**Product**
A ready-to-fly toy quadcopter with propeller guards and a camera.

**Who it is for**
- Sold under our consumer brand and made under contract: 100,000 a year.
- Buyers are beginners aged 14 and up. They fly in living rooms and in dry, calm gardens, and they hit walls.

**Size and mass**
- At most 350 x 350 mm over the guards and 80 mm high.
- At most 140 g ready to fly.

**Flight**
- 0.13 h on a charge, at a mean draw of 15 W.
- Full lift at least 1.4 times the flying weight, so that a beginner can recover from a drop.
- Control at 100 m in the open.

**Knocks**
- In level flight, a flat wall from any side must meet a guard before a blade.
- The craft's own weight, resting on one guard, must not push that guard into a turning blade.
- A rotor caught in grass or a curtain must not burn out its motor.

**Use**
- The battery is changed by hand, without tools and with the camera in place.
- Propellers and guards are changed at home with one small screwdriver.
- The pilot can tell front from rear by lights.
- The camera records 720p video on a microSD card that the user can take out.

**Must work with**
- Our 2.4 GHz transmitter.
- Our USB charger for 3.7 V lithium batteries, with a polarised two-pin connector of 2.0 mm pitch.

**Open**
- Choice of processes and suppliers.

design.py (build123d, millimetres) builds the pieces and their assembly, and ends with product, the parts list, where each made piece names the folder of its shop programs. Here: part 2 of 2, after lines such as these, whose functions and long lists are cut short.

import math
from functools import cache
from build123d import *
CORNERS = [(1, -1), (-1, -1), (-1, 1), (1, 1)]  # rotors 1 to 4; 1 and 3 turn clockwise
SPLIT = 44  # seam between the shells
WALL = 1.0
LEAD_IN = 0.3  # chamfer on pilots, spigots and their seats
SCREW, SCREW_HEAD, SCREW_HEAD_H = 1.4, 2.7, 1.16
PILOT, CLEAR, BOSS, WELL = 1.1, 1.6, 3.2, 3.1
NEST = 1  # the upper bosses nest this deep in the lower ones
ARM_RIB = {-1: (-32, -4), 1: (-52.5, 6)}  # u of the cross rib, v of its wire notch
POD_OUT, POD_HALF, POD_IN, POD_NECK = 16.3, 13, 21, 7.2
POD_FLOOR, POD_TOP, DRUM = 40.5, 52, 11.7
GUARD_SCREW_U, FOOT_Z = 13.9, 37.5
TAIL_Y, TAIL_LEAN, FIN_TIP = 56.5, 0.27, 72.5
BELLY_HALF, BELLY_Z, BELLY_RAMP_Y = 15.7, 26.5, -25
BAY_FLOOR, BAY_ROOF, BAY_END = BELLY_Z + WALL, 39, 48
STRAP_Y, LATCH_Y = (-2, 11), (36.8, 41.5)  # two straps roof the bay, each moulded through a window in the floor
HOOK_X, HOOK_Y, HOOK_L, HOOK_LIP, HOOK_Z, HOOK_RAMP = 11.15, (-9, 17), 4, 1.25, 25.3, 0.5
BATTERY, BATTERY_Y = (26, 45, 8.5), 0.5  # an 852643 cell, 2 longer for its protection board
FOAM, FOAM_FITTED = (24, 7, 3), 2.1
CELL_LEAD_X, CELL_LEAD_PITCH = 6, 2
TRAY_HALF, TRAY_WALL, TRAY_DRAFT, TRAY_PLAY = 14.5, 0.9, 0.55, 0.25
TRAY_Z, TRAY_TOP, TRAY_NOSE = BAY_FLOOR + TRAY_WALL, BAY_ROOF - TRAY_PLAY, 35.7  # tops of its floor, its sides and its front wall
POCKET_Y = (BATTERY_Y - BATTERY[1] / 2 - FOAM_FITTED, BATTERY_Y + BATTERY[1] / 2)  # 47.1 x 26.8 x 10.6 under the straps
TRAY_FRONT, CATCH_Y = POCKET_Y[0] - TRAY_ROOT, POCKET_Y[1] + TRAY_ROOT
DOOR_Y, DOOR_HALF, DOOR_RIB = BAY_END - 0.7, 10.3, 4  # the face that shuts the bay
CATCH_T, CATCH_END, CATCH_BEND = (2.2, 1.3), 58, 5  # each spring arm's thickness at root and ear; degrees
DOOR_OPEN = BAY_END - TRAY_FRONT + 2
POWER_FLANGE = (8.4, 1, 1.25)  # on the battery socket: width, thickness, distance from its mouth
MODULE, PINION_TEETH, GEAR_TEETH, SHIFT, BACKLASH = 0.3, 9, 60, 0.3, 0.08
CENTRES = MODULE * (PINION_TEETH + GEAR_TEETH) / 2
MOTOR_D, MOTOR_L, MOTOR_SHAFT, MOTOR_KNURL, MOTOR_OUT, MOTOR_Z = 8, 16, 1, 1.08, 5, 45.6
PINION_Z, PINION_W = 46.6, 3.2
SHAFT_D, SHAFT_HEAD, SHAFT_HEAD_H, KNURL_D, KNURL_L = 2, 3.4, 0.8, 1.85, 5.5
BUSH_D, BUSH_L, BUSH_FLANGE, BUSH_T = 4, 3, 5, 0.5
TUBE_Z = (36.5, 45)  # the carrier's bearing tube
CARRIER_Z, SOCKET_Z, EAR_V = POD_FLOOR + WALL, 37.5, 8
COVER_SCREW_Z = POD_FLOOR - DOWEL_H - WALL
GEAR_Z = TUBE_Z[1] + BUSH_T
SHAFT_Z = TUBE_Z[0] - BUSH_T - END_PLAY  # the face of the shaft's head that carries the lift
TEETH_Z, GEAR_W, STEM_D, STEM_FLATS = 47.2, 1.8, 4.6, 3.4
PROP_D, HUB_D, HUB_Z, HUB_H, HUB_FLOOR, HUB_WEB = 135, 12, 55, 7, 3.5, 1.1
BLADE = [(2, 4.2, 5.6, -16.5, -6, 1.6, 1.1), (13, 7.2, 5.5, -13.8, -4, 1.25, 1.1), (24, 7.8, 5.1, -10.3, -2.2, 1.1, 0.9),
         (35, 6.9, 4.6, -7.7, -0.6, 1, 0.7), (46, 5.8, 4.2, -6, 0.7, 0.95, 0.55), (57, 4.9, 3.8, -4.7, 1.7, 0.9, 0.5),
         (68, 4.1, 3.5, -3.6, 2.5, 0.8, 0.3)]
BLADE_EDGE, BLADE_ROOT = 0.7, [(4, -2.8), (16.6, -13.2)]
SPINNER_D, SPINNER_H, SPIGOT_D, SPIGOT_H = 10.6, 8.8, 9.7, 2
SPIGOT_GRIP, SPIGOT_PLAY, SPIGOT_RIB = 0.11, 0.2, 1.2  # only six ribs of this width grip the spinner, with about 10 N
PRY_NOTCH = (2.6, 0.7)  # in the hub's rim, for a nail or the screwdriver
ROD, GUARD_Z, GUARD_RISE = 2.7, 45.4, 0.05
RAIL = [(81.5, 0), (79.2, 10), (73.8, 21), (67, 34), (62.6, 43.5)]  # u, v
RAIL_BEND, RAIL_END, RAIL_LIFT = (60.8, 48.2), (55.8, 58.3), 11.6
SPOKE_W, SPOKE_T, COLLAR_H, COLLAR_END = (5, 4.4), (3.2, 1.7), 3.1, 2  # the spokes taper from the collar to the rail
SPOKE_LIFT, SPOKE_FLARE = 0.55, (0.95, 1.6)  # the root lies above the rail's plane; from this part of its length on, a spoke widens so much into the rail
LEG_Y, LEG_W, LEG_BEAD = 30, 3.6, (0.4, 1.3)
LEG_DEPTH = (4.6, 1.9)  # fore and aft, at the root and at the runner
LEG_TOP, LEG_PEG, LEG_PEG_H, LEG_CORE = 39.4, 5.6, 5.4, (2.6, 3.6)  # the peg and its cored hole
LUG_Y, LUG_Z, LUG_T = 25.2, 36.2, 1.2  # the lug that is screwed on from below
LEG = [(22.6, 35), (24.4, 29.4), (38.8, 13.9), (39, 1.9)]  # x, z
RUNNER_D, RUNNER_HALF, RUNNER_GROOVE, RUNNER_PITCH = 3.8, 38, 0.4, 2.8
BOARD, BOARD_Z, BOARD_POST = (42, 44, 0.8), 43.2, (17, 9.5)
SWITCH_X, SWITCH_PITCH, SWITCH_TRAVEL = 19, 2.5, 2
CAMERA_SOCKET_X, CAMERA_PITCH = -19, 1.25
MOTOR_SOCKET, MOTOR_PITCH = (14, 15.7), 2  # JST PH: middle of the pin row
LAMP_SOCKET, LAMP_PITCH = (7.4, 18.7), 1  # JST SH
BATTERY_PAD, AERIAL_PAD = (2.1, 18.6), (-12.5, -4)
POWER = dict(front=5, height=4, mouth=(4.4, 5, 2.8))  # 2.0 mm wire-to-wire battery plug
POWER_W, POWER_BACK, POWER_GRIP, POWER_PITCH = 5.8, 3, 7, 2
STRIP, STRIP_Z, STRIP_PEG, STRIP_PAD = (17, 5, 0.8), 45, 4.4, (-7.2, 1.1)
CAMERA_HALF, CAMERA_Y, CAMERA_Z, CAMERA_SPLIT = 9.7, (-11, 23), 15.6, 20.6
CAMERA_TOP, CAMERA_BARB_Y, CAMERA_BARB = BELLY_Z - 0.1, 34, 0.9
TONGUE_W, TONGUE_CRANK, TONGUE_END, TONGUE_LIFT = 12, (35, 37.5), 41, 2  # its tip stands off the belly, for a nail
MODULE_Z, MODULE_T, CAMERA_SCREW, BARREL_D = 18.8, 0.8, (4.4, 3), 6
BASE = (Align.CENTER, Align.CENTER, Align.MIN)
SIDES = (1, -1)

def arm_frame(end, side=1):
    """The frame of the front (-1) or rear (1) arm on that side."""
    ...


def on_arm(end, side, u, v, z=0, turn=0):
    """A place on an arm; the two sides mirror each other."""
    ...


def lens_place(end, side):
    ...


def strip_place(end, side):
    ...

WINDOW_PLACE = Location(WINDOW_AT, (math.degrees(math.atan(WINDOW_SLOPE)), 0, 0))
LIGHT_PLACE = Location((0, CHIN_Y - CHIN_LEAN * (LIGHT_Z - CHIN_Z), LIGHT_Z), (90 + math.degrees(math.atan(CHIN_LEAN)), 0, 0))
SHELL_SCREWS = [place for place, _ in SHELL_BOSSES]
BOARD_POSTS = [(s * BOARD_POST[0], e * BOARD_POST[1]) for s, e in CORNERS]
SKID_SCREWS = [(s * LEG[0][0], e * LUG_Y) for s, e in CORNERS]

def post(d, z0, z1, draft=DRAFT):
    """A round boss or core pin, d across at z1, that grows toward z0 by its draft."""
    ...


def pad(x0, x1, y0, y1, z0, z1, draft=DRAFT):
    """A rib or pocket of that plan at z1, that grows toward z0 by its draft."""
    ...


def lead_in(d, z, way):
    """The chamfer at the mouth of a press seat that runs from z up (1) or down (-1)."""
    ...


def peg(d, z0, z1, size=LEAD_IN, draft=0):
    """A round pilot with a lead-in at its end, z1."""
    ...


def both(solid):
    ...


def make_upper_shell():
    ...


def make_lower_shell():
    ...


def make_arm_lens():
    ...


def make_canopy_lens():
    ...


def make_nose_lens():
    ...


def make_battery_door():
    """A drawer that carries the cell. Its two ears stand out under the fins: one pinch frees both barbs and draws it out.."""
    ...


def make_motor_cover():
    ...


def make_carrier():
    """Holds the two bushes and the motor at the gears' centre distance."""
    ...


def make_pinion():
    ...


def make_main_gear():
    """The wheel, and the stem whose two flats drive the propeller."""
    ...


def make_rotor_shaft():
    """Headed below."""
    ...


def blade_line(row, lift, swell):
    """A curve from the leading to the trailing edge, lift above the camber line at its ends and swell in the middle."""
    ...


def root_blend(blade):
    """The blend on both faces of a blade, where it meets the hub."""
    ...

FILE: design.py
@cache
def make_propeller_a():
    """Turns anticlockwise; z = 0 is the hub's underside."""
    sections, radius, web = [], HUB_D / 2, HUB_FLOOR + HUB_WEB
    for row in BLADE:
        top, under = (blade_line(row, way * BLADE_EDGE / 2, way * row[5] / 2) for way in SIDES)
        sections.append(Wire([top, Edge.make_line(top @ 1, under @ 1), under, Edge.make_line(under @ 0, top @ 0)]))
    with BuildPart() as blade:
        add(Solid.make_loft(sections))
        with BuildSketch(Plane.XY.offset(-10)):
            (x0, y0), (x1, y1), tip = *BLADE_ROOT, PROP_D / 2
            with BuildLine():
                Polyline((tip - 4, 6), (tip - 20, 12), (x0, 12), (x0, y0), (x1, y1), (x1 + 4, y1 - 3), (tip - 20, y1), (tip - 3, -5))
                Spline((tip - 3, -5), (tip - 0.6, -2.8), (tip, 0), (tip - 1, 3.2), (tip - 4, 6))
            make_face()
        extrude(amount=20, mode=Mode.INTERSECT)
    with BuildPart() as propeller:
        add([post(HUB_D - 0.15, HUB_FLOOR + HUB_WEB / 2, z) for z in (0, HUB_H)])
        with PolarLocations(0, 2):
            add([blade.part, root_blend(blade.part)])
        with BuildSketch(Plane.XY.offset(web)):
            Circle((SPIGOT_D + SPIGOT_PLAY) / 2)
            with PolarLocations(SPIGOT_D / 2, 6, start_angle=30):
                Rectangle(1, SPIGOT_RIB, mode=Mode.SUBTRACT)
            Circle((SPIGOT_D - SPIGOT_GRIP) / 2)
        extrude(amount=HUB_H, mode=Mode.SUBTRACT)
        add([lead_in(SPIGOT_D, HUB_H, -1), post(CLEAR, 0, HUB_H, 0)], mode=Mode.SUBTRACT)
        add(pad(-radius - 0.2, radius + 0.2, -PRY_NOTCH[0] / 2, PRY_NOTCH[0] / 2, HUB_H + 1, HUB_H - PRY_NOTCH[1], 3), mode=Mode.SUBTRACT)
        add(post(2 * (radius - WALL), -1, HUB_FLOOR) - post(STEM_D + 2 * WALL - 0.1, HUB_FLOOR + 1, -2), mode=Mode.SUBTRACT)
        socket = post(STEM_D - 0.1, -1, HUB_FLOOR, 0.6) & pad(-3, 3, -STEM_FLATS / 2 - 0.05, STEM_FLATS / 2 + 0.05, -1, HUB_FLOOR, 0.6)
        add(socket, mode=Mode.SUBTRACT)  # takes the stem and its flats
        chamfer([edge for edge in propeller.edges().filter_by_position(Axis.Z, -0.01, 0.01) if (edge @ 0.5).length < STEM_D / 2 + 0.2], LEAD_IN)
    return propeller.part


@cache
def make_propeller_b():
    """Turns clockwise."""
    with BuildPart() as propeller:
        add(mirror(make_propeller_a(), Plane.XZ, mode=Mode.PRIVATE))
    return propeller.part


@cache
def make_spinner():
    radius, bore = SPINNER_D / 2, SPIGOT_D / 2 - WALL
    with BuildPart() as spinner:
        with BuildSketch(Plane.XZ):
            with BuildLine():
                Bezier((radius, 0), (radius - 0.15, 0.46 * SPINNER_H), (1.1, SPINNER_H), (0, SPINNER_H))
                Line((0, SPINNER_H), (0, SPINNER_H - 1.3))
                Bezier((0, SPINNER_H - 1.3), (0.8, SPINNER_H - 1.3), (bore - 0.1, 0.44 * SPINNER_H), (bore - 0.05, 0))
                Polyline((bore - 0.05, 0), (bore, -SPIGOT_H), (SPIGOT_D / 2 - 0.15, -SPIGOT_H), (SPIGOT_D / 2, 0.4 - SPIGOT_H), (SPIGOT_D / 2, 0), (radius, 0))
            make_face()
        revolve(axis=Axis.Z)
    return spinner.part


def on_guard(u, v, lift=0):
    """A point of the guard's plane; z = 0 is the collar's underside."""
    return Vector(u, v, GUARD_Z - SPLIT - WALL + GUARD_RISE * u + lift)


@cache
def guard_rail():
    """The rail's centre line."""
    side = [on_guard(*p) for p in RAIL]
    bend, end = on_guard(*RAIL_BEND), on_guard(*RAIL_END, RAIL_LIFT)
    way, knee = (bend - side[-1]).normalized(), bend + (end - bend).normalized() * 5
    flip = lambda p: Vector(p.X, -p.Y, p.Z)
    bow = Edge.make_spline([flip(p) for p in side[:0:-1]] + side, [-flip(way), way])
    return Wire([Edge.make_line(flip(end), flip(knee)), Edge.make_bezier(flip(knee), flip(bend), flip(side[-1])), bow, Edge.make_bezier(side[-1], bend, knee), Edge.make_line(knee, end)])


@cache
def make_guard():
    """A springy fender that is changed with one screw. The craft's weight on its bow lifts a spoke 3.9 toward the blade tips, which run 7.7 above."""
    path = guard_rail()
    with BuildPart() as guard:
        with BuildSketch(Plane(path @ 0, z_dir=path % 0)):
            Circle(ROD / 2)
        sweep(path=path)
        fillet([edge for face in guard.faces().filter_by(GeomType.PLANE) for edge in face.edges()], 0.7)
        for way in SIDES:
            u, v = RAIL[3]
            root, tip = on_guard(u / 7, way * v / 7, SPOKE_LIFT), on_guard(u, way * v)
            at = lambda part: Plane(root + (tip - root) * part, x_dir=Vector(0, 0, 1).cross(tip - root), z_dir=tip - root)
            size = lambda ends, part: ends[0] + (ends[1] - ends[0]) * part
            for part, flare in ((0, 0), (SPOKE_FLARE[0], 0), (1, SPOKE_FLARE[1])):
                with BuildSketch(at(part)):
                    RectangleRounded(size(SPOKE_W, part) + flare, size(SPOKE_T, part), 0.7)
            loft(ruled=True)
        with BuildSketch():
            Ellipse(POD_OUT, POD_HALF + 0.1)
            with Locations((COLLAR_END + 10, 0)):
                Rectangle(20, 40, mode=Mode.INTERSECT)
        extrude(amount=COLLAR_H)
        add(post(2 * DRUM + 0.05, -1, COLLAR_H + 1), mode=Mode.SUBTRACT)
        with Locations((GUARD_SCREW_U, 0, COLLAR_H)):
            CounterBoreHole(CLEAR / 2, SCREW_HEAD / 2 + 0.1, 1.1)
    return guard.part


@cache
def leg_line():
    with BuildLine() as line:
        FilletPolyline([(x, 0, z) for x, z in LEG], radius=9)
    return line.wire()


@cache
def make_skid():
    path, radius, (top, _), (x, z) = leg_line(), RUNNER_D / 2, LEG[0], LEG[-1]
    with BuildPart() as leg:
        for extra, width, corner in ((0, LEG_W, 0.6), (2 * LEG_BEAD[0], LEG_BEAD[1], 0.45)):  # the leg, then its bead
            for along, depth in enumerate(LEG_DEPTH):
                with BuildSketch(Plane(path @ along, x_dir=(0, 1, 0), z_dir=path % along)):
                    RectangleRounded(depth + extra, width, corner)
            sweep(path=path, multisection=True)
        with Locations((top, 0)):
            add(peg(LEG_PEG, LEG_TOP - LEG_PEG_H, LEG_TOP, 2 * LEAD_IN))
            add(post(LEG_CORE[0], LEG_TOP + 1, LEG_TOP - LEG_CORE[1], 0), mode=Mode.SUBTRACT)
    with BuildPart() as skid:
        with BuildSketch(Plane.XY.offset(z)):
            with Locations((x, 0)):
                SlotOverall(2 * RUNNER_HALF, RUNNER_D, rotation=90)
                Rectangle(RUNNER_D, 3 * RUNNER_HALF, align=(Align.MAX, Align.CENTER), mode=Mode.SUBTRACT)
            grooves = [k * RUNNER_PITCH for k in range(-12, 13) if abs(abs(k * RUNNER_PITCH) - LEG_Y) > 2.4]
            with Locations(*[(x + radius + 0.3, y) for y in grooves]):
                Circle(RUNNER_GROOVE + 0.3, mode=Mode.SUBTRACT)
        revolve(axis=Axis((x, 0, z), (0, 1, 0)))
        with Locations((0, LEG_Y), (0, -LEG_Y)):
            add(leg.part)
        with BuildSketch(Plane.XY.offset(LUG_Z)):
            with Locations(*[(top, way * (LUG_Y + LEG_Y - 2) / 2) for way in SIDES]):
                RectangleRounded(LEG_PEG - 0.8, LEG_Y - LUG_Y + 2, 0.8)
            with Locations((top, LUG_Y), (top, -LUG_Y)):
                Circle(CLEAR / 2, mode=Mode.SUBTRACT)
            with Locations((top, LEG_Y), (top, -LEG_Y)):
                Circle(LEG_PEG / 2 - 0.5, mode=Mode.SUBTRACT)
        extrude(amount=-LUG_T)
    return skid.part


def camera_plan(z, inset):
    with BuildSketch(Plane.XY.offset(z)) as plan:
        with Locations((0, sum(CAMERA_Y) / 2)):
            RectangleRounded(2 * (CAMERA_HALF - inset), CAMERA_Y[1] - CAMERA_Y[0] - 2 * inset, 2.6 - inset)
    return plan.sketch


def camera_openings():
    """Lens, card slot and cable notch, on the seam of the camera's case."""
    with BuildPart() as openings:
        with Locations((0, CAMERA_Y[0], CAMERA_SPLIT)):
            Cylinder(BARREL_D / 2 + 0.15, 4, rotation=(90, 0, 0))
        with Locations((0, CAMERA_Y[1], CAMERA_SPLIT)):
            Box(11.8, 4, 1.6)
        with Locations((-CAMERA_HALF, 0, CAMERA_SPLIT)):
            Box(4, 3.8, 1.2)
    return openings.part


CAMERA_SCREWS = [(s * CAMERA_SCREW[0], CAMERA_SCREW[1]) for s in SIDES]


@cache
def make_camera_case():
    with BuildPart() as case:
        loft([camera_plan(CAMERA_Z, 0.4), camera_plan(CAMERA_SPLIT, 0.15)])
        loft([camera_plan(CAMERA_Z + WALL, 0.37 + WALL), camera_plan(CAMERA_SPLIT, 0.15 + WALL)], mode=Mode.SUBTRACT)
        with Locations(*CAMERA_SCREWS):
            add(post(WELL + 2 * WALL, CAMERA_Z + 0.5, MODULE_Z))
            add([post(WELL, CAMERA_Z - 1, MODULE_Z - WALL), post(CLEAR, CAMERA_Z, CAMERA_SPLIT, 0)], mode=Mode.SUBTRACT)
        add(camera_openings(), mode=Mode.SUBTRACT)
    return case.part


def tongue_line():
    """The underside of the camera's tongue."""
    under = CAMERA_TOP - WALL
    return [(CAMERA_Y[1] - 1.5, under), (TONGUE_CRANK[0], under), (TONGUE_CRANK[1], under - TONGUE_LIFT), (TONGUE_END, under - TONGUE_LIFT)]


@cache
def make_camera_lid():
    """Laid on the belly with its barb in the rear window, it slides forward into the four hooks, and its tongue clicks in.."""
    under = CAMERA_TOP - WALL
    with BuildPart() as lid:
        loft([camera_plan(CAMERA_SPLIT, 0.15), camera_plan(CAMERA_TOP, 0)])
        loft([camera_plan(CAMERA_SPLIT, 0.15 + WALL), camera_plan(under, WALL + 0.25)], mode=Mode.SUBTRACT)
        with BuildSketch(Plane.YZ):  # the front edge is ramped
            Polygon((CAMERA_Y[0], CAMERA_TOP - HOOK_RAMP), (CAMERA_Y[0] + 2 * HOOK_RAMP, CAMERA_TOP), (CAMERA_Y[0], CAMERA_TOP), align=None)
        extrude(amount=CAMERA_HALF, both=True, mode=Mode.SUBTRACT)
        with BuildSketch(Plane.YZ):  # tabs, ramped underneath
            with Locations(*[(y + 0.6 * (y < 0) - HOOK_L / 2, under) for y in HOOK_Y]):
                Polygon((0, 0.4), (0.7, 0), (HOOK_L, 0), (HOOK_L, WALL), (0, WALL), align=None)
        extrude(amount=HOOK_X - 0.15, both=True)
        with BuildSketch(Plane.YZ):
            edge = tongue_line()
            Polygon(*edge, *[(y + 0.35 * (y in TONGUE_CRANK), z + WALL) for y, z in edge[::-1]], align=None)
        extrude(amount=TONGUE_W / 2, both=True)
        with BuildSketch(Plane.YZ):
            Polygon((CAMERA_BARB_Y - 2.1, CAMERA_TOP), (CAMERA_BARB_Y, CAMERA_TOP), (CAMERA_BARB_Y, CAMERA_TOP + CAMERA_BARB), (CAMERA_BARB_Y - 0.4, CAMERA_TOP + CAMERA_BARB), align=None)
        extrude(amount=2.5, both=True)
        with Locations(*CAMERA_SCREWS):
            add(post(BOSS, under + 0.3, MODULE_Z + MODULE_T))
            add(post(PILOT, MODULE_Z, MODULE_Z + 5.6, 0), mode=Mode.SUBTRACT)
        add(camera_openings(), mode=Mode.SUBTRACT)
    return lid.part


MOTOR_SOCKETS = [Location((s * MOTOR_SOCKET[0], e * MOTOR_SOCKET[1], BOARD_Z + BOARD[2]), (0, 0, 0 if e < 0 else 180)) for s, e in CORNERS]
LAMP_SOCKETS = [Location((s * LAMP_SOCKET[0], e * LAMP_SOCKET[1], BOARD_Z + BOARD[2]), (0, 0, 0 if e < 0 else 180)) for s, e in CORNERS]
NOSE_SOCKET = Pos(0, -LAMP_SOCKET[1], BOARD_Z + BOARD[2])


@cache
def make_control_board():
    with BuildPart() as board:
        with BuildSketch():
            RectangleRounded(*BOARD[:2], 2)
            with Locations(*BOARD_POSTS):
                Circle(CLEAR / 2, mode=Mode.SUBTRACT)
            with Locations(*[(SWITCH_X, k * SWITCH_PITCH) for k in (-1, 0, 1)]):
                Circle(0.45, mode=Mode.SUBTRACT)
            with Locations(*[(s * BATTERY_PAD[0], BATTERY_PAD[1]) for s in SIDES]):
                Circle(0.55, mode=Mode.SUBTRACT)
            with Locations(*[(s * MOTOR_SOCKET[0] + k * MOTOR_PITCH / 2, e * MOTOR_SOCKET[1]) for s, e in CORNERS for k in SIDES]):
                Circle(0.375, mode=Mode.SUBTRACT)
            with Locations(*[(CAMERA_SOCKET_X, k * CAMERA_PITCH) for k in (-1, 0, 1)], AERIAL_PAD):
                Circle(0.25, mode=Mode.SUBTRACT)
        extrude(amount=BOARD[2])
    return board.part


@cache
def make_lamp_strip():
    with BuildPart() as strip:
        with BuildSketch():
            RectangleRounded(*STRIP[:2], 1)
            with GridLocations(2 * STRIP_PEG, 0, 2, 1):
                Circle(0.65, mode=Mode.SUBTRACT)
            with Locations(*[(STRIP_PAD[0], s * STRIP_PAD[1]) for s in SIDES]):
                Circle(0.25, mode=Mode.SUBTRACT)
        extrude(amount=STRIP[2])
    return strip.part


# Bought parts


def make_screw(length):
    with BuildPart() as screw:
        with BuildSketch(Plane.XZ):
            Polygon((0, -length), (0.15, -length), (SCREW / 2, 1.12 - length), (SCREW / 2, 0), (SCREW_HEAD / 2, 0), (SCREW_HEAD / 2, 0.67), (0.95, SCREW_HEAD_H), (0, SCREW_HEAD_H), align=None)
        revolve(axis=Axis.Z)
        with BuildSketch(Plane.XY.offset(SCREW_HEAD_H)):
            Rectangle(1.5, 0.35)
            Rectangle(0.35, 1.5)
        extrude(amount=-0.7, mode=Mode.SUBTRACT)
    return screw.part


def make_motor_can():
    with BuildPart() as can:
        with Locations((0, 0, -MOTOR_L)):
            Cylinder(MOTOR_D / 2, MOTOR_L, align=BASE)
        fillet(can.edges().group_by(Axis.Z)[-1], 0.4)
        Cylinder(1.25, 0.5, align=BASE)  # front bearing
        add([post(MOTOR_D - 1, -MOTOR_L - 1, 0.4 - MOTOR_L, 0), post(MOTOR_SHAFT + 0.06, 1, 2 - MOTOR_L, 0)], mode=Mode.SUBTRACT)
    return can.part


def make_motor_shaft():
    with BuildPart() as shaft:
        add(post(MOTOR_SHAFT, 2.05 - MOTOR_L, MOTOR_OUT, 0))
        chamfer(shaft.edges().group_by(Axis.Z)[-1], 0.1)
        with BuildSketch(Plane.XY.offset(PINION_Z - MOTOR_Z + 0.4)):  # straight knurl
            with PolarLocations(MOTOR_KNURL / 2 - 0.08, 10):
                Circle(0.08)
        extrude(amount=PINION_W - 0.6)
    return shaft.part


def make_bush():
    with BuildPart() as bush:
        Cylinder(BUSH_FLANGE / 2, BUSH_T, align=BASE)
        add(post(BUSH_D, BUSH_T - BUSH_L, 0, 0))
        Cylinder(SHAFT_D / 2 + 0.02, 3 * BUSH_L, mode=Mode.SUBTRACT)
        chamfer(bush.edges().filter_by(GeomType.CIRCLE).group_by(Axis.Z)[0], 0.2)
    return bush.part


def make_battery():
    with BuildPart() as cell:
        Box(*BATTERY, align=BASE)
        fillet(cell.edges().filter_by(Axis.Y), 2)
        fillet(cell.faces().sort_by(Axis.Y)[0].edges(), 1.5)
    return cell.part


def make_foam_pad():
    with BuildPart() as foam:
        Box(*FOAM, align=(Align.CENTER, Align.CENTER, Align.MAX))
    return foam.part


def make_socket(width, front, back, height, mouth, pins=(), pin=0.5):
    """A board socket that opens toward -y: mouth is the plug's width, depth and height, and the key runs along its top."""
    with BuildPart() as socket:
        add(pad(-width / 2, width / 2, -front, back, 0, height, 0))
        z = (height - mouth[2]) / 2
        add([pad(-mouth[0] / 2, mouth[0] / 2, -front - 1, mouth[1] - front, z, z + mouth[2], 0), pad(-0.5, 0.5, -front - 1, mouth[1] - front, z, height + 1, 0)], mode=Mode.SUBTRACT)
        for x in pins:
            add(pad(x - pin / 2, x + pin / 2, -pin / 2, pin / 2, 0, -2.4, 0))
    return socket.part


def make_plug(front, height, mouth, out):
    """The plug as it sits in make_socket's socket, out beyond its mouth."""
    with BuildPart() as plug:
        z = (height - mouth[2]) / 2
        add([pad(-mouth[0] / 2 - PLUG_GRIP, mouth[0] / 2 + PLUG_GRIP, -front - out, mouth[1] - front, z, z + mouth[2], 0), pad(-0.45, 0.45, -front - out, mouth[1] - front, z, height, 0)])
    return plug.part


PH = dict(front=6.25, height=4.8, mouth=(4.7, 4.8, 3.6))  # JST PH, side entry
SH = dict(front=2.6, height=2.9, mouth=(3, 3, 1.9))  # JST SH, side entry
SH3 = dict(SH, mouth=(SH["mouth"][0] + LAMP_PITCH, *SH["mouth"][1:]))  # three ways, so that the nose LED's plug fits no strip's socket
PICO = dict(front=4.2, height=3.2, mouth=(4.3, 3, 2.2))  # Molex PicoBlade
PLUG_OUT, PLUG_GRIP = 1.8, 0.02


def make_camera_socket():
    with BuildPart() as socket:
        add(make_socket(5.5, back=0, **PICO))
        for k in (-1, 0, 1):
            add(pad(k * CAMERA_PITCH - 0.16, k * CAMERA_PITCH + 0.16, -0.5, 1.8, PICO["height"] / 2 - 0.16, PICO["height"] / 2 + 0.16, 0))
    return socket.part


def make_battery_socket():
    width, thickness, back = POWER_FLANGE
    with BuildPart() as socket:
        add(make_socket(POWER_W, back=POWER_BACK, **POWER))
        add(both(pad(POWER_W / 2, width / 2, back - POWER["front"], back + thickness - POWER["front"], 0, POWER["height"], 0)))
    return socket.part


def make_battery_plug():
    end = -POWER["front"] - POWER_GRIP
    with BuildPart() as plug:
        add(make_plug(out=PLUG_OUT, **POWER))
        add(pad(-POWER_W / 2, POWER_W / 2, end, -POWER["front"], 0, POWER["height"], 0))  # grip
        add(pad(-POWER_W / 2 - 0.5, POWER_W / 2 + 0.5, end, end + 1.2, -0.5, POWER["height"] + 0.5, 0))
    return plug.part


def make_switch_body():
    with BuildPart() as body:
        Box(8.1, 3.3, 3.5, align=BASE)
        with Locations((0, 0, 0.8)):
            Box(8.5, 3.7, 2.7, align=BASE)  # steel frame
        with Locations((0, 0, 3.5)):
            Box(2.2 + SWITCH_TRAVEL, 1.7, 2, mode=Mode.SUBTRACT)
        with Locations(*[(k * SWITCH_PITCH, 0, -1.2) for k in (-1, 0, 1)]):
            Box(0.6, 0.4, 4)
    return body.part


def make_switch_lever():
    with BuildPart() as lever:
        with Locations((-SWITCH_TRAVEL / 2, 0, 2.55)):
            Box(2, 1.5, 4.95, align=BASE)
    return lever.part


def make_led():
    with BuildPart() as led:
        Cylinder(1.9, 1, align=BASE)
        Cylinder(1.5, 3.66, align=BASE)
        with Locations((0, 0, 3.66)):
            Sphere(1.5)
        with Locations((1.25, 0, -2), (-1.25, 0, -2)):
            Box(0.5, 0.5, 4)
    return led.part


def make_camera_module():
    """Recorder board with its sensor, lens and card holder; z = 0 is the board's underside."""
    axis, front = CAMERA_SPLIT - MODULE_Z, CAMERA_Y[0]
    with BuildPart() as module:
        add(pad(-8, 8, front + 7, CAMERA_Y[1] - 2, 0, MODULE_T, 0))
        add(pad(-4, 4, front + 3, front + 8, axis - 3.8, axis + 3.8, 0))
        with Locations((0, front + 1.2, axis)):
            Cylinder(BARREL_D / 2, 4, rotation=(90, 0, 0))
        with Locations((0, front - 0.8, axis)):
            Cone(1, 2, 1.2, rotation=(90, 0, 0), mode=Mode.SUBTRACT)
        add([pad(-6.4, 6.4, 8, CAMERA_Y[1] - 2, MODULE_T, axis + 0.8, 0), pad(-3.5, 3.5, 9, 16, 0, -1, 0)])
        add(pad(-5.5, 5.5, CAMERA_Y[1] - 14, CAMERA_Y[1], axis - 0.4, axis + 0.4, 0), mode=Mode.SUBTRACT)
        with Locations(*CAMERA_SCREWS):
            Cylinder(CLEAR / 2, 4, mode=Mode.SUBTRACT)
    return module.part


def make_memory_card():
    with BuildPart() as card:
        Box(11, 15, 0.8)  # microSD
    return card.part


def lead(d, colour, *points, on_door=0):
    """A wire through points; a point may bring its direction. The first few may lie on the battery's drawer."""
    spots = [Vector(p[0] if len(p) == 2 else p) for p in points]
    ways = [Vector(p[1]) if len(p) == 2 else (spots[k + 1] - spots[k]).normalized() + (spots[k] - spots[k - 1]).normalized() for k, p in enumerate(points)]
    return {"d": d, "finish": f"{colour} plastic",
            "through": [["door" if k < on_door else "frame", [round(c, 2) for c in p], [round(c, 3) for c in w.normalized()]] for k, (p, w) in enumerate(zip(spots, ways))]}


def arm_leads(side, end):
    """The motor's and the lamp strip's two leads, from the arm to their plugs."""
    at = lambda u, v, z: tuple(on_arm(end, side, u, v, z).position)
    up, down, inward, home = (0, 0, 1), (0, 0, -1), (-side, -end, 0), (0, -end, 0)
    top, cap, leads = BOARD_Z + BOARD[2], MOTOR_Z - MOTOR_L + 0.4, []
    # Plus goes to pin 2 of every plug. A clockwise rotor has an anticlockwise motor, whose leads are white and black.
    for k, colour in zip((side, -side), ("white", "black") if side != end else ("red", "blue")):
        s, (rib_u, rib_v) = 0.5 * k, ARM_RIB[end]
        lane = ([at(-25.5, -2.7 + s, 44.9), at(rib_u, rib_v + s, 43), at(-45, -4.3 + s, 42.6), at(-60, -4.3 + s, 43.4), (side * (20 + s), -30.5 + s, 45.6)] if end < 0 else
                [at(-25.5, 1.6 + s, 44.9), at(-39, 3.9 + s, 43), at(rib_u, rib_v + s, 42.6), at(-60, 7.6 + s, 43.4), (side * (19 - s), 32 + s, 45.8)])
        plug = (side * (MOTOR_SOCKET[0] - end * k * MOTOR_PITCH / 2), end * (MOTOR_SOCKET[1] + PH["front"] + PLUG_OUT), top + PH["height"] / 2)
        leads.append(lead(0.8, colour, (at(-CENTRES, 1.4 * k, cap), down), (at(-12.9, 1.1 * k, cap - 2.6), inward), (at(-15.5, 0.8 * k, cap), up),
                          (at(-16.9, s, 41.6), up), (at(-20.1, 0.6 * end + s, 44.8), inward), *lane, (plug, home)))
    for k, colour in zip((side, -side), ("yellow", "black")):  # plus, minus
        s, strip = 0.35 * k, lambda x, y, z: tuple((strip_place(end, side) * Pos(x, side * y, z)).position)
        lane = ([at(-60, -3 + s, 48), (side * (19 + s), -30.8 + s, 47.6), (side * (11 + s), -28.6 + s, 46.4)] if end < 0 else
                [at(-58, 6 + s, 47.8), (side * (19 - s), 34 + s, 47.8), (side * (10.5 - s), 28.8 + s, 46.4)])
        plug = (side * (LAMP_SOCKET[0] - end * k * LAMP_PITCH / 2), end * (LAMP_SOCKET[1] + SH["front"] + PLUG_OUT), top + SH["height"] / 2)
        leads.append(lead(0.6, colour, (strip(STRIP_PAD[0], k * STRIP_PAD[1], STRIP[2]), up), (strip(STRIP_PAD[0] - 2.5, 0.8 * k + 0.3 * end, 3.2), inward), *lane, (plug, home)))
    return leads


if __name__ == "__main__":
    ARMS = [arm_frame(e, s) for s, e in CORNERS]
    UNDER, ACROSS = Rot(180, 0, 0), Rot(0, 0, 90)
    LED_PLACE = LIGHT_PLACE * Pos(0, 0, -6.96)
    PLUG_PLACE = Pos(0, TAIL_Y - POWER["front"], BAY_ROOF + WALL) * Rot(0, 0, 180)
    PICO_PLACE = Location(Plane((CAMERA_SOCKET_X - PICO["height"] / 2, 0, BOARD_Z), x_dir=(0, 1, 0), z_dir=(1, 0, 0)))
    SWITCH_PLACE = Location(Plane((SWITCH_X, 0, BOARD_Z), x_dir=(0, 1, 0), z_dir=(0, 0, -1)))
    screw, long_screw, guard_screw, bush = make_screw(5), make_screw(6), make_screw(7), make_bush()
    can, motor_shaft, foam = make_motor_can(), make_motor_shaft(), make_foam_pad()
    motor_socket, motor_plug = make_socket(5.9, back=1.35, pins=(-MOTOR_PITCH / 2, MOTOR_PITCH / 2), **PH), make_plug(out=PLUG_OUT, **PH)

    lamp_socket, lamp_plug = make_socket(4, back=1.65, **SH), make_plug(out=PLUG_OUT, **SH)

    assembly = Compound(children=[
        Location() * make_lower_shell(),  # Lower shell-1
        Location() * make_upper_shell(),  # Upper shell-1
        *[lens_place(e, s) * make_arm_lens() for s, e in CORNERS],  # Arm lens
        WINDOW_PLACE * make_canopy_lens(),  # Canopy lens-1
        LIGHT_PLACE * make_nose_lens(),  # Nose lens-1
        Location() * make_battery_door(),  # Battery door-1
        *[Rot(0, 0, turn) * make_skid() for turn in (0, 180)],  # Skid
        *[arm * Pos(0, 0, SPLIT + WALL) * make_guard() for arm in ARMS],  # Guard
        *[arm * make_motor_cover() for arm in ARMS],  # Motor cover
        *[arm * make_carrier() for arm in ARMS],  # Carrier
        *[arm * Pos(0, 0, TUBE_Z[1]) * bush for arm in ARMS],  # Bush
        *[arm * Pos(0, 0, TUBE_Z[0]) * UNDER * bush for arm in ARMS],  # Bush
        *[arm * Pos(-CENTRES, 0, MOTOR_Z) * can for arm in ARMS],  # Motor can
        *[arm * Pos(-CENTRES, 0, MOTOR_Z) * motor_shaft for arm in ARMS],  # Motor shaft
        *[arm * Pos(-CENTRES, 0, PINION_Z) * make_pinion() for arm in ARMS],  # Pinion
        *[arm * Pos(0, 0, GEAR_Z) * ACROSS * make_main_gear() for arm in ARMS],  # Main gear
        *[arm * Pos(0, 0, SHAFT_Z) * make_rotor_shaft() for arm in ARMS],  # Rotor shaft
        *[arm * Pos(0, 0, HUB_Z) * ACROSS * make_propeller_a() for arm in ARMS[1::2]],  # Propeller A
        *[arm * Pos(0, 0, HUB_Z) * ACROSS * make_propeller_b() for arm in ARMS[::2]],  # Propeller B
        *[arm * Pos(0, 0, HUB_Z + HUB_H) * make_spinner() for arm in ARMS],  # Spinner
        Pos(0, 0, BOARD_Z) * make_control_board(),  # Control board-1
        *[strip_place(-1, s) * make_lamp_strip() for s in SIDES],  # Front lamp strip
        *[strip_place(1, s) * make_lamp_strip() for s in SIDES],  # Rear lamp strip
        LED_PLACE * make_led(),  # Nose LED-1
        SWITCH_PLACE * make_switch_body(),  # Switch body-1
        SWITCH_PLACE * make_switch_lever(),  # Switch lever-1
        *[place * motor_socket for place in MOTOR_SOCKETS],  # Motor socket
        *[place * motor_plug for place in MOTOR_SOCKETS],  # Motor plug
        *[place * lamp_socket for place in LAMP_SOCKETS],  # Lamp socket
        *[place * lamp_plug for place in LAMP_SOCKETS],  # Lamp plug
        NOSE_SOCKET * make_socket(5, back=1.65, **SH3),  # Nose socket-1
        NOSE_SOCKET * make_plug(out=PLUG_OUT, **SH3),  # Nose plug-1
        PICO_PLACE * make_camera_socket(),  # Camera socket-1
        PICO_PLACE * make_plug(out=PLUG_OUT, **PICO),  # Camera plug-1
        Pos(0, BATTERY_Y, TRAY_Z) * make_battery(),  # Battery-1
        Pos(0, sum(STRAP_Y) / 2, BAY_ROOF) * foam,  # Foam pad-1
        Pos(0, POCKET_Y[0], (TRAY_Z + TRAY_NOSE) / 2) * Rot(90, 0, 0) * foam,  # Foam pad-2
        PLUG_PLACE * make_battery_socket(),  # Battery socket-1
        PLUG_PLACE * make_battery_plug(),  # Battery plug-1
        Location() * make_camera_case(),  # Camera case-1
        Location() * make_camera_lid(),  # Camera lid-1
        Pos(0, 0, MODULE_Z) * make_camera_module(),  # Camera module-1
        Pos(0, CAMERA_Y[1] - 6.5, CAMERA_SPLIT) * make_memory_card(),  # Memory card-1
        *[place * Pos(0, 0, -NEST - WALL) * UNDER * screw for place in SHELL_SCREWS],  # Shell screw
        *[arm * Pos(0, s * EAR_V, COVER_SCREW_Z) * UNDER * long_screw for arm in ARMS for s in SIDES],  # Cover screw
        *[arm * Pos(0, 0, HUB_Z + HUB_FLOOR + HUB_WEB) * screw for arm in ARMS],  # Propeller screw
        *[arm * Pos(GUARD_SCREW_U, 0, SPLIT + WALL + COLLAR_H - 1.1) * guard_screw for arm in ARMS],  # Guard screw
        *[Pos(x, y, LUG_Z - LUG_T) * UNDER * long_screw for x, y in SKID_SCREWS],  # Skid screw
        *[Pos(x, y, BOARD_Z + BOARD[2]) * screw for x, y in BOARD_POSTS],  # Board screw
        *[Pos(x, y, MODULE_Z - WALL) * UNDER * long_screw for x, y in CAMERA_SCREWS],  # Camera screw
    ])

    UP, DOWN, AFT, FORE, FOUR = [0, 0, 1], [0, 0, -1], [0, 1, 0], [0, -1, 0], range(1, 5)
    WHITE, BLACK, BLUE = "#f2f2f2 plastic", "#232428 plastic", "#8ecbf2 plastic"
    MOTOR = "coreless motor 8 x 16, knurled shaft 1, 3.7 V, 55000 rpm unloaded, 0.5 ohm, 1.9 A; two for each direction"
    SWITCH = "slide switch SPDT, 8.5 x 3.7, 2 mm travel, lever 4"
    PROPELLERS = ["Propeller B-1", "Propeller A-1", "Propeller B-2", "Propeller A-2"]
    CATCHES = {"catch": 1, "other catch": -1}
    copies = lambda name, count: [f"{name}-{k}" for k in range(1, count + 1)]
    STRIPS = copies("Front lamp strip", 2) + copies("Rear lamp strip", 2)
    made = lambda name, material, finish, **more: {name: {"folder": name.lower().replace(" ", "_"), "material": material, "finish": finish, **more}}
    plug = lambda name, grams: {"bought": name, "material": "PA66, tinned brass contacts", "finish": "#efe9d8 plastic", "grams": grams}
    put = lambda names, way, travel=30: {"put": names, "from": way, "travel": travel}
    light_axis = LIGHT_PLACE.z_axis.direction

    cables = [wire for s, e in CORNERS for wire in arm_leads(s, e)]
    for k, colour in zip(SIDES, ("red", "black")):
        pole, nose = BAY_ROOF + WALL + POWER["height"] / 2, tuple((LED_PLACE * Pos(1.25 * k, 0, -4)).position)
        pin, tab, tab_z, grip = k * POWER_PITCH / 2, CELL_LEAD_X + k * CELL_LEAD_PITCH / 2, TRAY_Z + BATTERY[2] / 2, TAIL_Y + POWER_GRIP
        cables += [
            lead(1.3, colour, ((tab, POCKET_Y[1], tab_z), AFT), ((tab, DOOR_Y, tab_z), AFT), ((tab, grip + 1, tab_z), AFT),
                 (((tab + pin) / 2, grip + 6.5, (tab_z + pole) / 2), (pin - tab, 0, pole - tab_z)), ((pin, grip, pole), FORE), on_door=4),
            lead(1.3, colour, ((pin, TAIL_Y - POWER["front"] - POWER_BACK, pole), FORE), ((BATTERY_PAD[0] * k, BATTERY_PAD[1] + 5, BOARD_Z + BOARD[2] + 5), FORE),
                 ((BATTERY_PAD[0] * k, BATTERY_PAD[1], BOARD_Z + BOARD[2]), DOWN)),
            lead(0.6, colour, (nose, tuple(-light_axis)), ((k * LAMP_PITCH, -LAMP_SOCKET[1] - SH["front"] - PLUG_OUT, BOARD_Z + BOARD[2] + SH["height"] / 2), (0, 1, 0))),
        ]
    for k, colour in zip((-1, 0, 1), ("red", "black", "yellow")):
        y = k * CAMERA_PITCH
        cables.append(lead(0.6, colour, ((-7, y, MODULE_Z + MODULE_T), (-1, 0, 1)), ((-CAMERA_HALF, y, CAMERA_SPLIT), (-1, 0, 0)), ((CAMERA_SOCKET_X, y, CAMERA_SPLIT + 9), UP),
                           ((CAMERA_SOCKET_X, y, BOARD_Z - PICO["front"] - PLUG_OUT), UP)))
    cables.append(lead(0.7, "white", ((*AERIAL_PAD, BOARD_Z + BOARD[2]), UP), ((AERIAL_PAD[0] + 1, AERIAL_PAD[1] - 6, 52), (0.15, -1, 0)), ((-8, -30, 52), (0.15, -1, 0))))

    drive_steps = []
    for k in FOUR:
        drive_steps += [
            {"group": f"motor {k}", "steps": [{"put": [f"Motor can-{k}", f"Motor shaft-{k}"]}, put([f"Pinion-{k}"], UP, 8)]},
            {"group": f"drive {k}", "steps": [{"put": [f"Carrier-{k}"]}, put([f"Bush-{k}"], UP, 8), put([f"Bush-{k + 4}"], DOWN, 8), put([f"Rotor shaft-{k}"], DOWN, 20),
                                               put([f"Main gear-{k}"], UP, 10), put([f"@motor {k}"], DOWN, 20)]},
        ]

    product = {
        "name": "Verfle S5C toy quadcopter with propeller guards",
        "yearly": 100000,
        "balances": True,
        "pieces": {
            **made("Lower shell", "ABS", BLACK),
            **made("Upper shell", "ABS", WHITE),
            **made("Arm lens", "PS", BLUE),
            **made("Canopy lens", "PS", BLUE),
            **made("Nose lens", "PS", BLUE),
            **made("Battery door", "ABS", BLACK),
            **made("Skid", "PP", "#3c3d48 plastic"),
            **made("Guard", "PP", WHITE),
            **made("Motor cover", "ABS", BLACK),
            **made("Carrier", "PA6", BLACK),
            **made("Pinion", "PA6", WHITE),
            **made("Main gear", "acetal (POM)", WHITE),
            **made("Rotor shaft", "stainless steel 304", "steel"),
            **made("Propeller A", "PP", WHITE),
            **made("Propeller B", "PP", WHITE),
            **made("Spinner", "ABS", "chrome"),
            **made("Camera case", "ABS", BLACK),
            **made("Camera lid", "ABS", BLACK),
            **made("Control board", "FR4", "red"),
            **made("Front lamp strip", "FR4", "white"),
            **made("Rear lamp strip", "FR4", "white"),
            "Bush": {"bought": "flanged sintered bush 2 x 4 x 3, flange 5 x 0.5", "material": "sintered bronze SINT-A50, oil-soaked", "finish": "bronze", "grams": 0.2},
            "Motor can": {"bought": MOTOR, "material": "steel, nickel plated", "finish": "nickel", "grams": 3.5},
            "Motor shaft": {"bought": MOTOR, "material": "stainless steel", "finish": "steel", "grams": 0.12},
            "Nose LED": {"bought": "LED 3", "finish": "clear"},
            "Switch body": {"bought": SWITCH, "material": "zinc steel", "finish": "zinc steel", "grams": 0.24},
            "Switch lever": {"bought": SWITCH, "material": "pom", "finish": "black plastic", "grams": 0.04},
            "Motor socket": plug("JST PH socket S2B-PH-K, 2 A", 0.15),
            "Motor plug": plug("JST PH plug PHR-2, 2 A", 0.08),
            "Lamp socket": plug("JST SH socket SM02B-SRSS, 1 A", 0.05),
            "Lamp plug": plug("JST SH plug SHR-02V, 1 A", 0.03),
            "Nose socket": plug("JST SH socket SM03B-SRSS, 1 A", 0.06),
            "Nose plug": plug("JST SH plug SHR-03V, 1 A", 0.04),
            "Camera socket": plug("Molex PicoBlade socket 53047-0310, 1 A", 0.08),
            "Camera plug": plug("Molex PicoBlade plug 51021-0300, 1 A", 0.04),
            "Battery socket": plug("two-pin battery socket on leads, with panel flange, 2.0 mm pitch, solid pins, 9 A", 0.2),
            "Battery plug": plug("two-pin battery plug on leads, with grip, 2.0 mm pitch, solid pins, 9 A", 0.2),
            "Battery": {"bought": "lithium polymer pouch cell 852643, 3.7 V, 550 mAh, 25 C, with 10 A protection board, 45 x 26 x 8.5", "material": "foil pouch, lithium polymer", "finish": "silver foil", "grams": 15},
            "Foam pad": {"bought": "self-adhesive soft polyurethane foam pad 24 x 7 x 3", "material": "foam", "finish": "black foam", "grams": 0.03},
            "Camera module": {"bought": "720p camera and recorder module with microSD holder, 3.7 V 0.7 W", "material": "circuit board, lens", "finish": "black plastic", "grams": 2},
            "Memory card": {"bought": "microSD card", "material": "epoxy", "finish": "black plastic", "grams": 0.25},
            **{f"{name} screw": {"bought": "TAPPING 1.4x5"} for name in ("Shell", "Propeller", "Board")},
            **{f"{name} screw": {"bought": "TAPPING 1.4x6"} for name in ("Cover", "Skid", "Camera")},
            "Guard screw": {"bought": "TAPPING 1.4x7"},
        },
        "bodies": {
            "frame": ["Lower shell-1", "Upper shell-1"],
            **{f"rotor {k}": [f"Main gear-{k}", f"Rotor shaft-{k}", PROPELLERS[k - 1], f"Propeller screw-{k}", f"Spinner-{k}"] for k in FOUR},
            **{f"motor {k}": [f"Motor shaft-{k}", f"Pinion-{k}"] for k in FOUR},
            "door": ["Battery door-1", "Battery-1", "Foam pad-2"],
            "switch": ["Switch lever-1"],
        },
        "joins": [
            *[[lens, "Upper shell-1", "glue"] for lens in copies("Arm lens", 4) + ["Canopy lens-1"]],
            ["Nose lens-1", "Lower shell-1", "glue"],
            ["Nose LED-1", "Nose lens-1", "glue"],
            ["Foam pad-1", "Lower shell-1", "glue"],
            ["Foam pad-2", "Battery door-1", "glue"],
            ["Camera lid-1", "Lower shell-1", "snap"],
            ["Memory card-1", "Camera module-1", "press"],  # the holder's contact springs grip the card
            *[[strip, "Lower shell-1", "glue"] for strip in STRIPS],
            *[[f"Bush-{k + n}", f"Carrier-{k}", "press"] for k in FOUR for n in (0, 4)],
            *[[f"{a}-{k}", f"{b}-{k}", "press"] for k in FOUR for a, b in (("Motor can", "Carrier"), ("Pinion", "Motor shaft"), ("Rotor shaft", "Main gear"))],
            *[[f"Spinner-{k}", PROPELLERS[k - 1], "press"] for k in FOUR],
            *[[part, "Control board-1", "solder"] for part in copies("Motor socket", 4) + copies("Lamp socket", 4) + ["Nose socket-1", "Camera socket-1", "Switch body-1"]],
            # The plugs are held by their contacts and friction ribs, and pull out by hand
            *[[f"{kind} plug-{k}", f"{kind} socket-{k}", "press"] for kind, count in (("Motor", 4), ("Lamp", 4), ("Nose", 1), ("Camera", 1), ("Battery", 1)) for k in range(1, count + 1)],
        ],
        "joints": [
            *[{"name": f"rotor {k}", "type": "hinge", "on": "frame", "moves": f"rotor {k}", "at": list((arm * Pos(0, 0, CARRIER_Z)).position), "axis": UP} for k, arm in zip(FOUR, ARMS)],
            *[{"name": f"motor {k}", "type": "hinge", "on": "frame", "moves": f"motor {k}", "at": list((arm * Pos(-CENTRES, 0, MOTOR_Z)).position), "axis": UP} for k, arm in zip(FOUR, ARMS)],
            {"name": "door", "type": "slide", "on": "frame", "moves": "door", "at": [0, BATTERY_Y, TRAY_Z], "axis": AFT, "range": [0, DOOR_OPEN], "comes_out": True,
             "after": {catch: CATCH_BEND for catch in CATCHES}, "holds_by": ["Battery door-1", "Lower shell-1"]},
            {"name": "switch", "type": "slide", "on": "frame", "moves": "switch", "at": [SWITCH_X, 0, BOARD_Z - 3], "axis": [0, 1, 0], "range": [0, SWITCH_TRAVEL],
             "holds_by": ["Switch lever-1", "Switch body-1"]},
        ],
        "limbs": [{"name": catch, "of": "Battery door-1", "box": [[min(xs), CATCH_Y + 1, BELLY_Z], [max(xs), CATCH_END + 1, BAY_ROOF]],
                   "at": [s * (TRAY_HALF - CATCH_T[0] / 2), CATCH_Y + 1, (BAY_FLOOR + TRAY_TOP) / 2], "axis": [0, 0, s], "range": [0, CATCH_BEND]}
                  for catch, s in CATCHES.items() for xs in [(s * (DOOR_HALF + 1), s * (TRAY_HALF + 2))]],
        "stops": [{"joint": "door", "at": 0, "between": ["Battery door-1", "Lower shell-1"]}],
        "couples": [{"follows": f"motor {k}", "drive": f"rotor {k}", "ratio": -GEAR_TEETH / PINION_TEETH, "between": [f"Pinion-{k}", f"Main gear-{k}"]} for k in FOUR],
        # At the propeller: hover takes 4,730 rpm, 3.5 mN m and 1.08 A for 30 g of thrust; full power gives 6,050 rpm and 5.7 mN m at 1.7 A, for 49 g.
        # The stem's flats carry that torque in either direction; the thread-forming screw carries only the lift.
        "drives": [{"joint": f"rotor {k}", "by": [f"Motor can-{k}", f"Motor shaft-{k}"], "rated": 0.0035, "peak": 0.0057, "speed": 6050 * 6, "brake": False} for k in FOUR],
        # Rails: VBAT, 3.7 V from the cell, 3.5 to 4.1 A mean and 8 A peak, by its 10 A protection board, the 1.3 mm leads and the 9 A plug in the tail to J1.
        #   VSW, VBAT behind the slide switch SW1, 0.35 A: lamps, camera and the regulator. +3V3 from U4, 40 mA: controller U1, radio U2, gyro U3.
        # Motors 1 to 4: VBAT and the low-side MOSFETs Q1 to Q4 (CSD16327Q3) with 2 A flyback diodes, by J2 to J5 (2 A; each has the return on pin 1 and VBAT on pin 2) and the 0.8 mm pairs. No brakes or encoders.
        #   A blocked motor would take 7 A, and a throttle step 3.2 A, so each has a 30 milliohm shunt (R18 to R21) on an ADC input of its own (by R22 to R25). U1 reads it in the
        #   middle of every pulse and cuts the duty back to hold 1.9 A (57 mV); duty rises by 1% a millisecond at most. Held at 1.9 A below 40% duty for 0.2 s
        #   (1.8 W, 0.4 J), a rotor counts as blocked, and all four stop until the throttle has been closed.
        # Arm strips (green in front, red behind): VSW and Q5, by the two-way J6 to J9 and the 0.6 mm pairs. Blue nose LED: R10 and Q5, by the outer pins of the three-way J10.
        # Camera: VSW, ground and trigger by J11. Aerial: 31 mm of wire on J12.
        # Stop: with SW1 off the controller is dead and the gate resistors hold Q1 to Q4 shut.
        # A bead of hot-melt relieves the battery leads at J1 and the leads at each lamp strip, and tape holds the aerial's free end under the canopy
        "cables": cables,
        "order": [
            *drive_steps,
            {"group": "nose light", "steps": [{"put": ["Nose lens-1"]}, put(["Nose LED-1"], list(-light_axis), 8)]},
            {"group": "board", "steps": [{"put": ["Control board-1"]}, put(copies("Motor socket", 4) + copies("Lamp socket", 4) + ["Nose socket-1"], UP, 8),
                                         put(["Switch body-1", "Switch lever-1"], DOWN, 8), put(["Camera socket-1"], DOWN, 8)]},
            {"group": "drawer", "steps": [{"put": ["Battery door-1"]}, {"put": ["Foam pad-2"], "path": [[0, 2, 0], [0, 0, 15]]}, put(["Battery-1"], UP, 15)]},
            {"group": "top", "steps": [{"put": ["Upper shell-1"]}, put(copies("Arm lens", 4) + ["Canopy lens-1"], DOWN)]},
            {"group": "camera", "steps": [{"put": ["Camera case-1"]}, put(["Camera module-1"], UP, 12), put(["Camera lid-1"], UP, 12), put(copies("Camera screw", 2), DOWN, 12),
                                          put(["Memory card-1"], [0, 1, 0], 28)]},
            {"put": ["Lower shell-1"]},
            {"put": ["@nose light"], "path": [list(light_axis * -2), [0, 0, 25]]},
            put(["Foam pad-1"], DOWN),
            *[put([f"@drive {k}"], UP) for k in FOUR],
            put(STRIPS, UP),
            put(["@board"], UP),
            put(copies("Board screw", 4), UP),
            *[{"put": [f"{kind} plug-{k}" for kind, k in names], "path": [[0, 6 * end, 0], [0, 0, 20]]} for end, names in
              ((-1, [("Motor", 1), ("Motor", 2), ("Lamp", 1), ("Lamp", 2), ("Nose", 1)]), (1, [("Motor", 3), ("Motor", 4), ("Lamp", 3), ("Lamp", 4)]))],
            put(["Battery socket-1"], UP),
            put(["@top"], UP),
            put(copies("Shell screw", len(SHELL_SCREWS)), DOWN),
            # The shut shell traps the drives. It lies on its back while the covers drop onto the carriers' dowels.
            put(copies("Motor cover", 4), DOWN),
            put(copies("Cover screw", 8), DOWN),
            put(copies("Skid", 2), DOWN),
            put(copies("Skid screw", 4), DOWN),
            put(copies("Guard", 4), UP),
            put(copies("Guard screw", 4), UP),
            put(PROPELLERS, UP),
            put(copies("Propeller screw", 4), UP),
            put(copies("Spinner", 4), UP),
            {"put": ["@camera"], "path": [[0, 6, 0], [0, 0, -30]]},
            put(["Camera plug-1"], DOWN),
            put(["@drawer"], AFT, DOOR_OPEN),
            put(["Battery plug-1"], AFT),
        ],
        "show": [
            {"move": {"switch": SWITCH_TRAVEL}, "seconds": 0.5},
            {"light": True, "seconds": 0.5},
            {"move": {f"rotor {k}": 360 * (-1) ** k for k in FOUR}, "seconds": 1.5},
            {"move": {f"rotor {k}": 2880 * (-1) ** k for k in FOUR}, "seconds": 3.5, "steady": True},
        ],
        "spec": {"grams": 105, "volts": 3.7, "watts": 15, "run_hours": 0.13},
    }
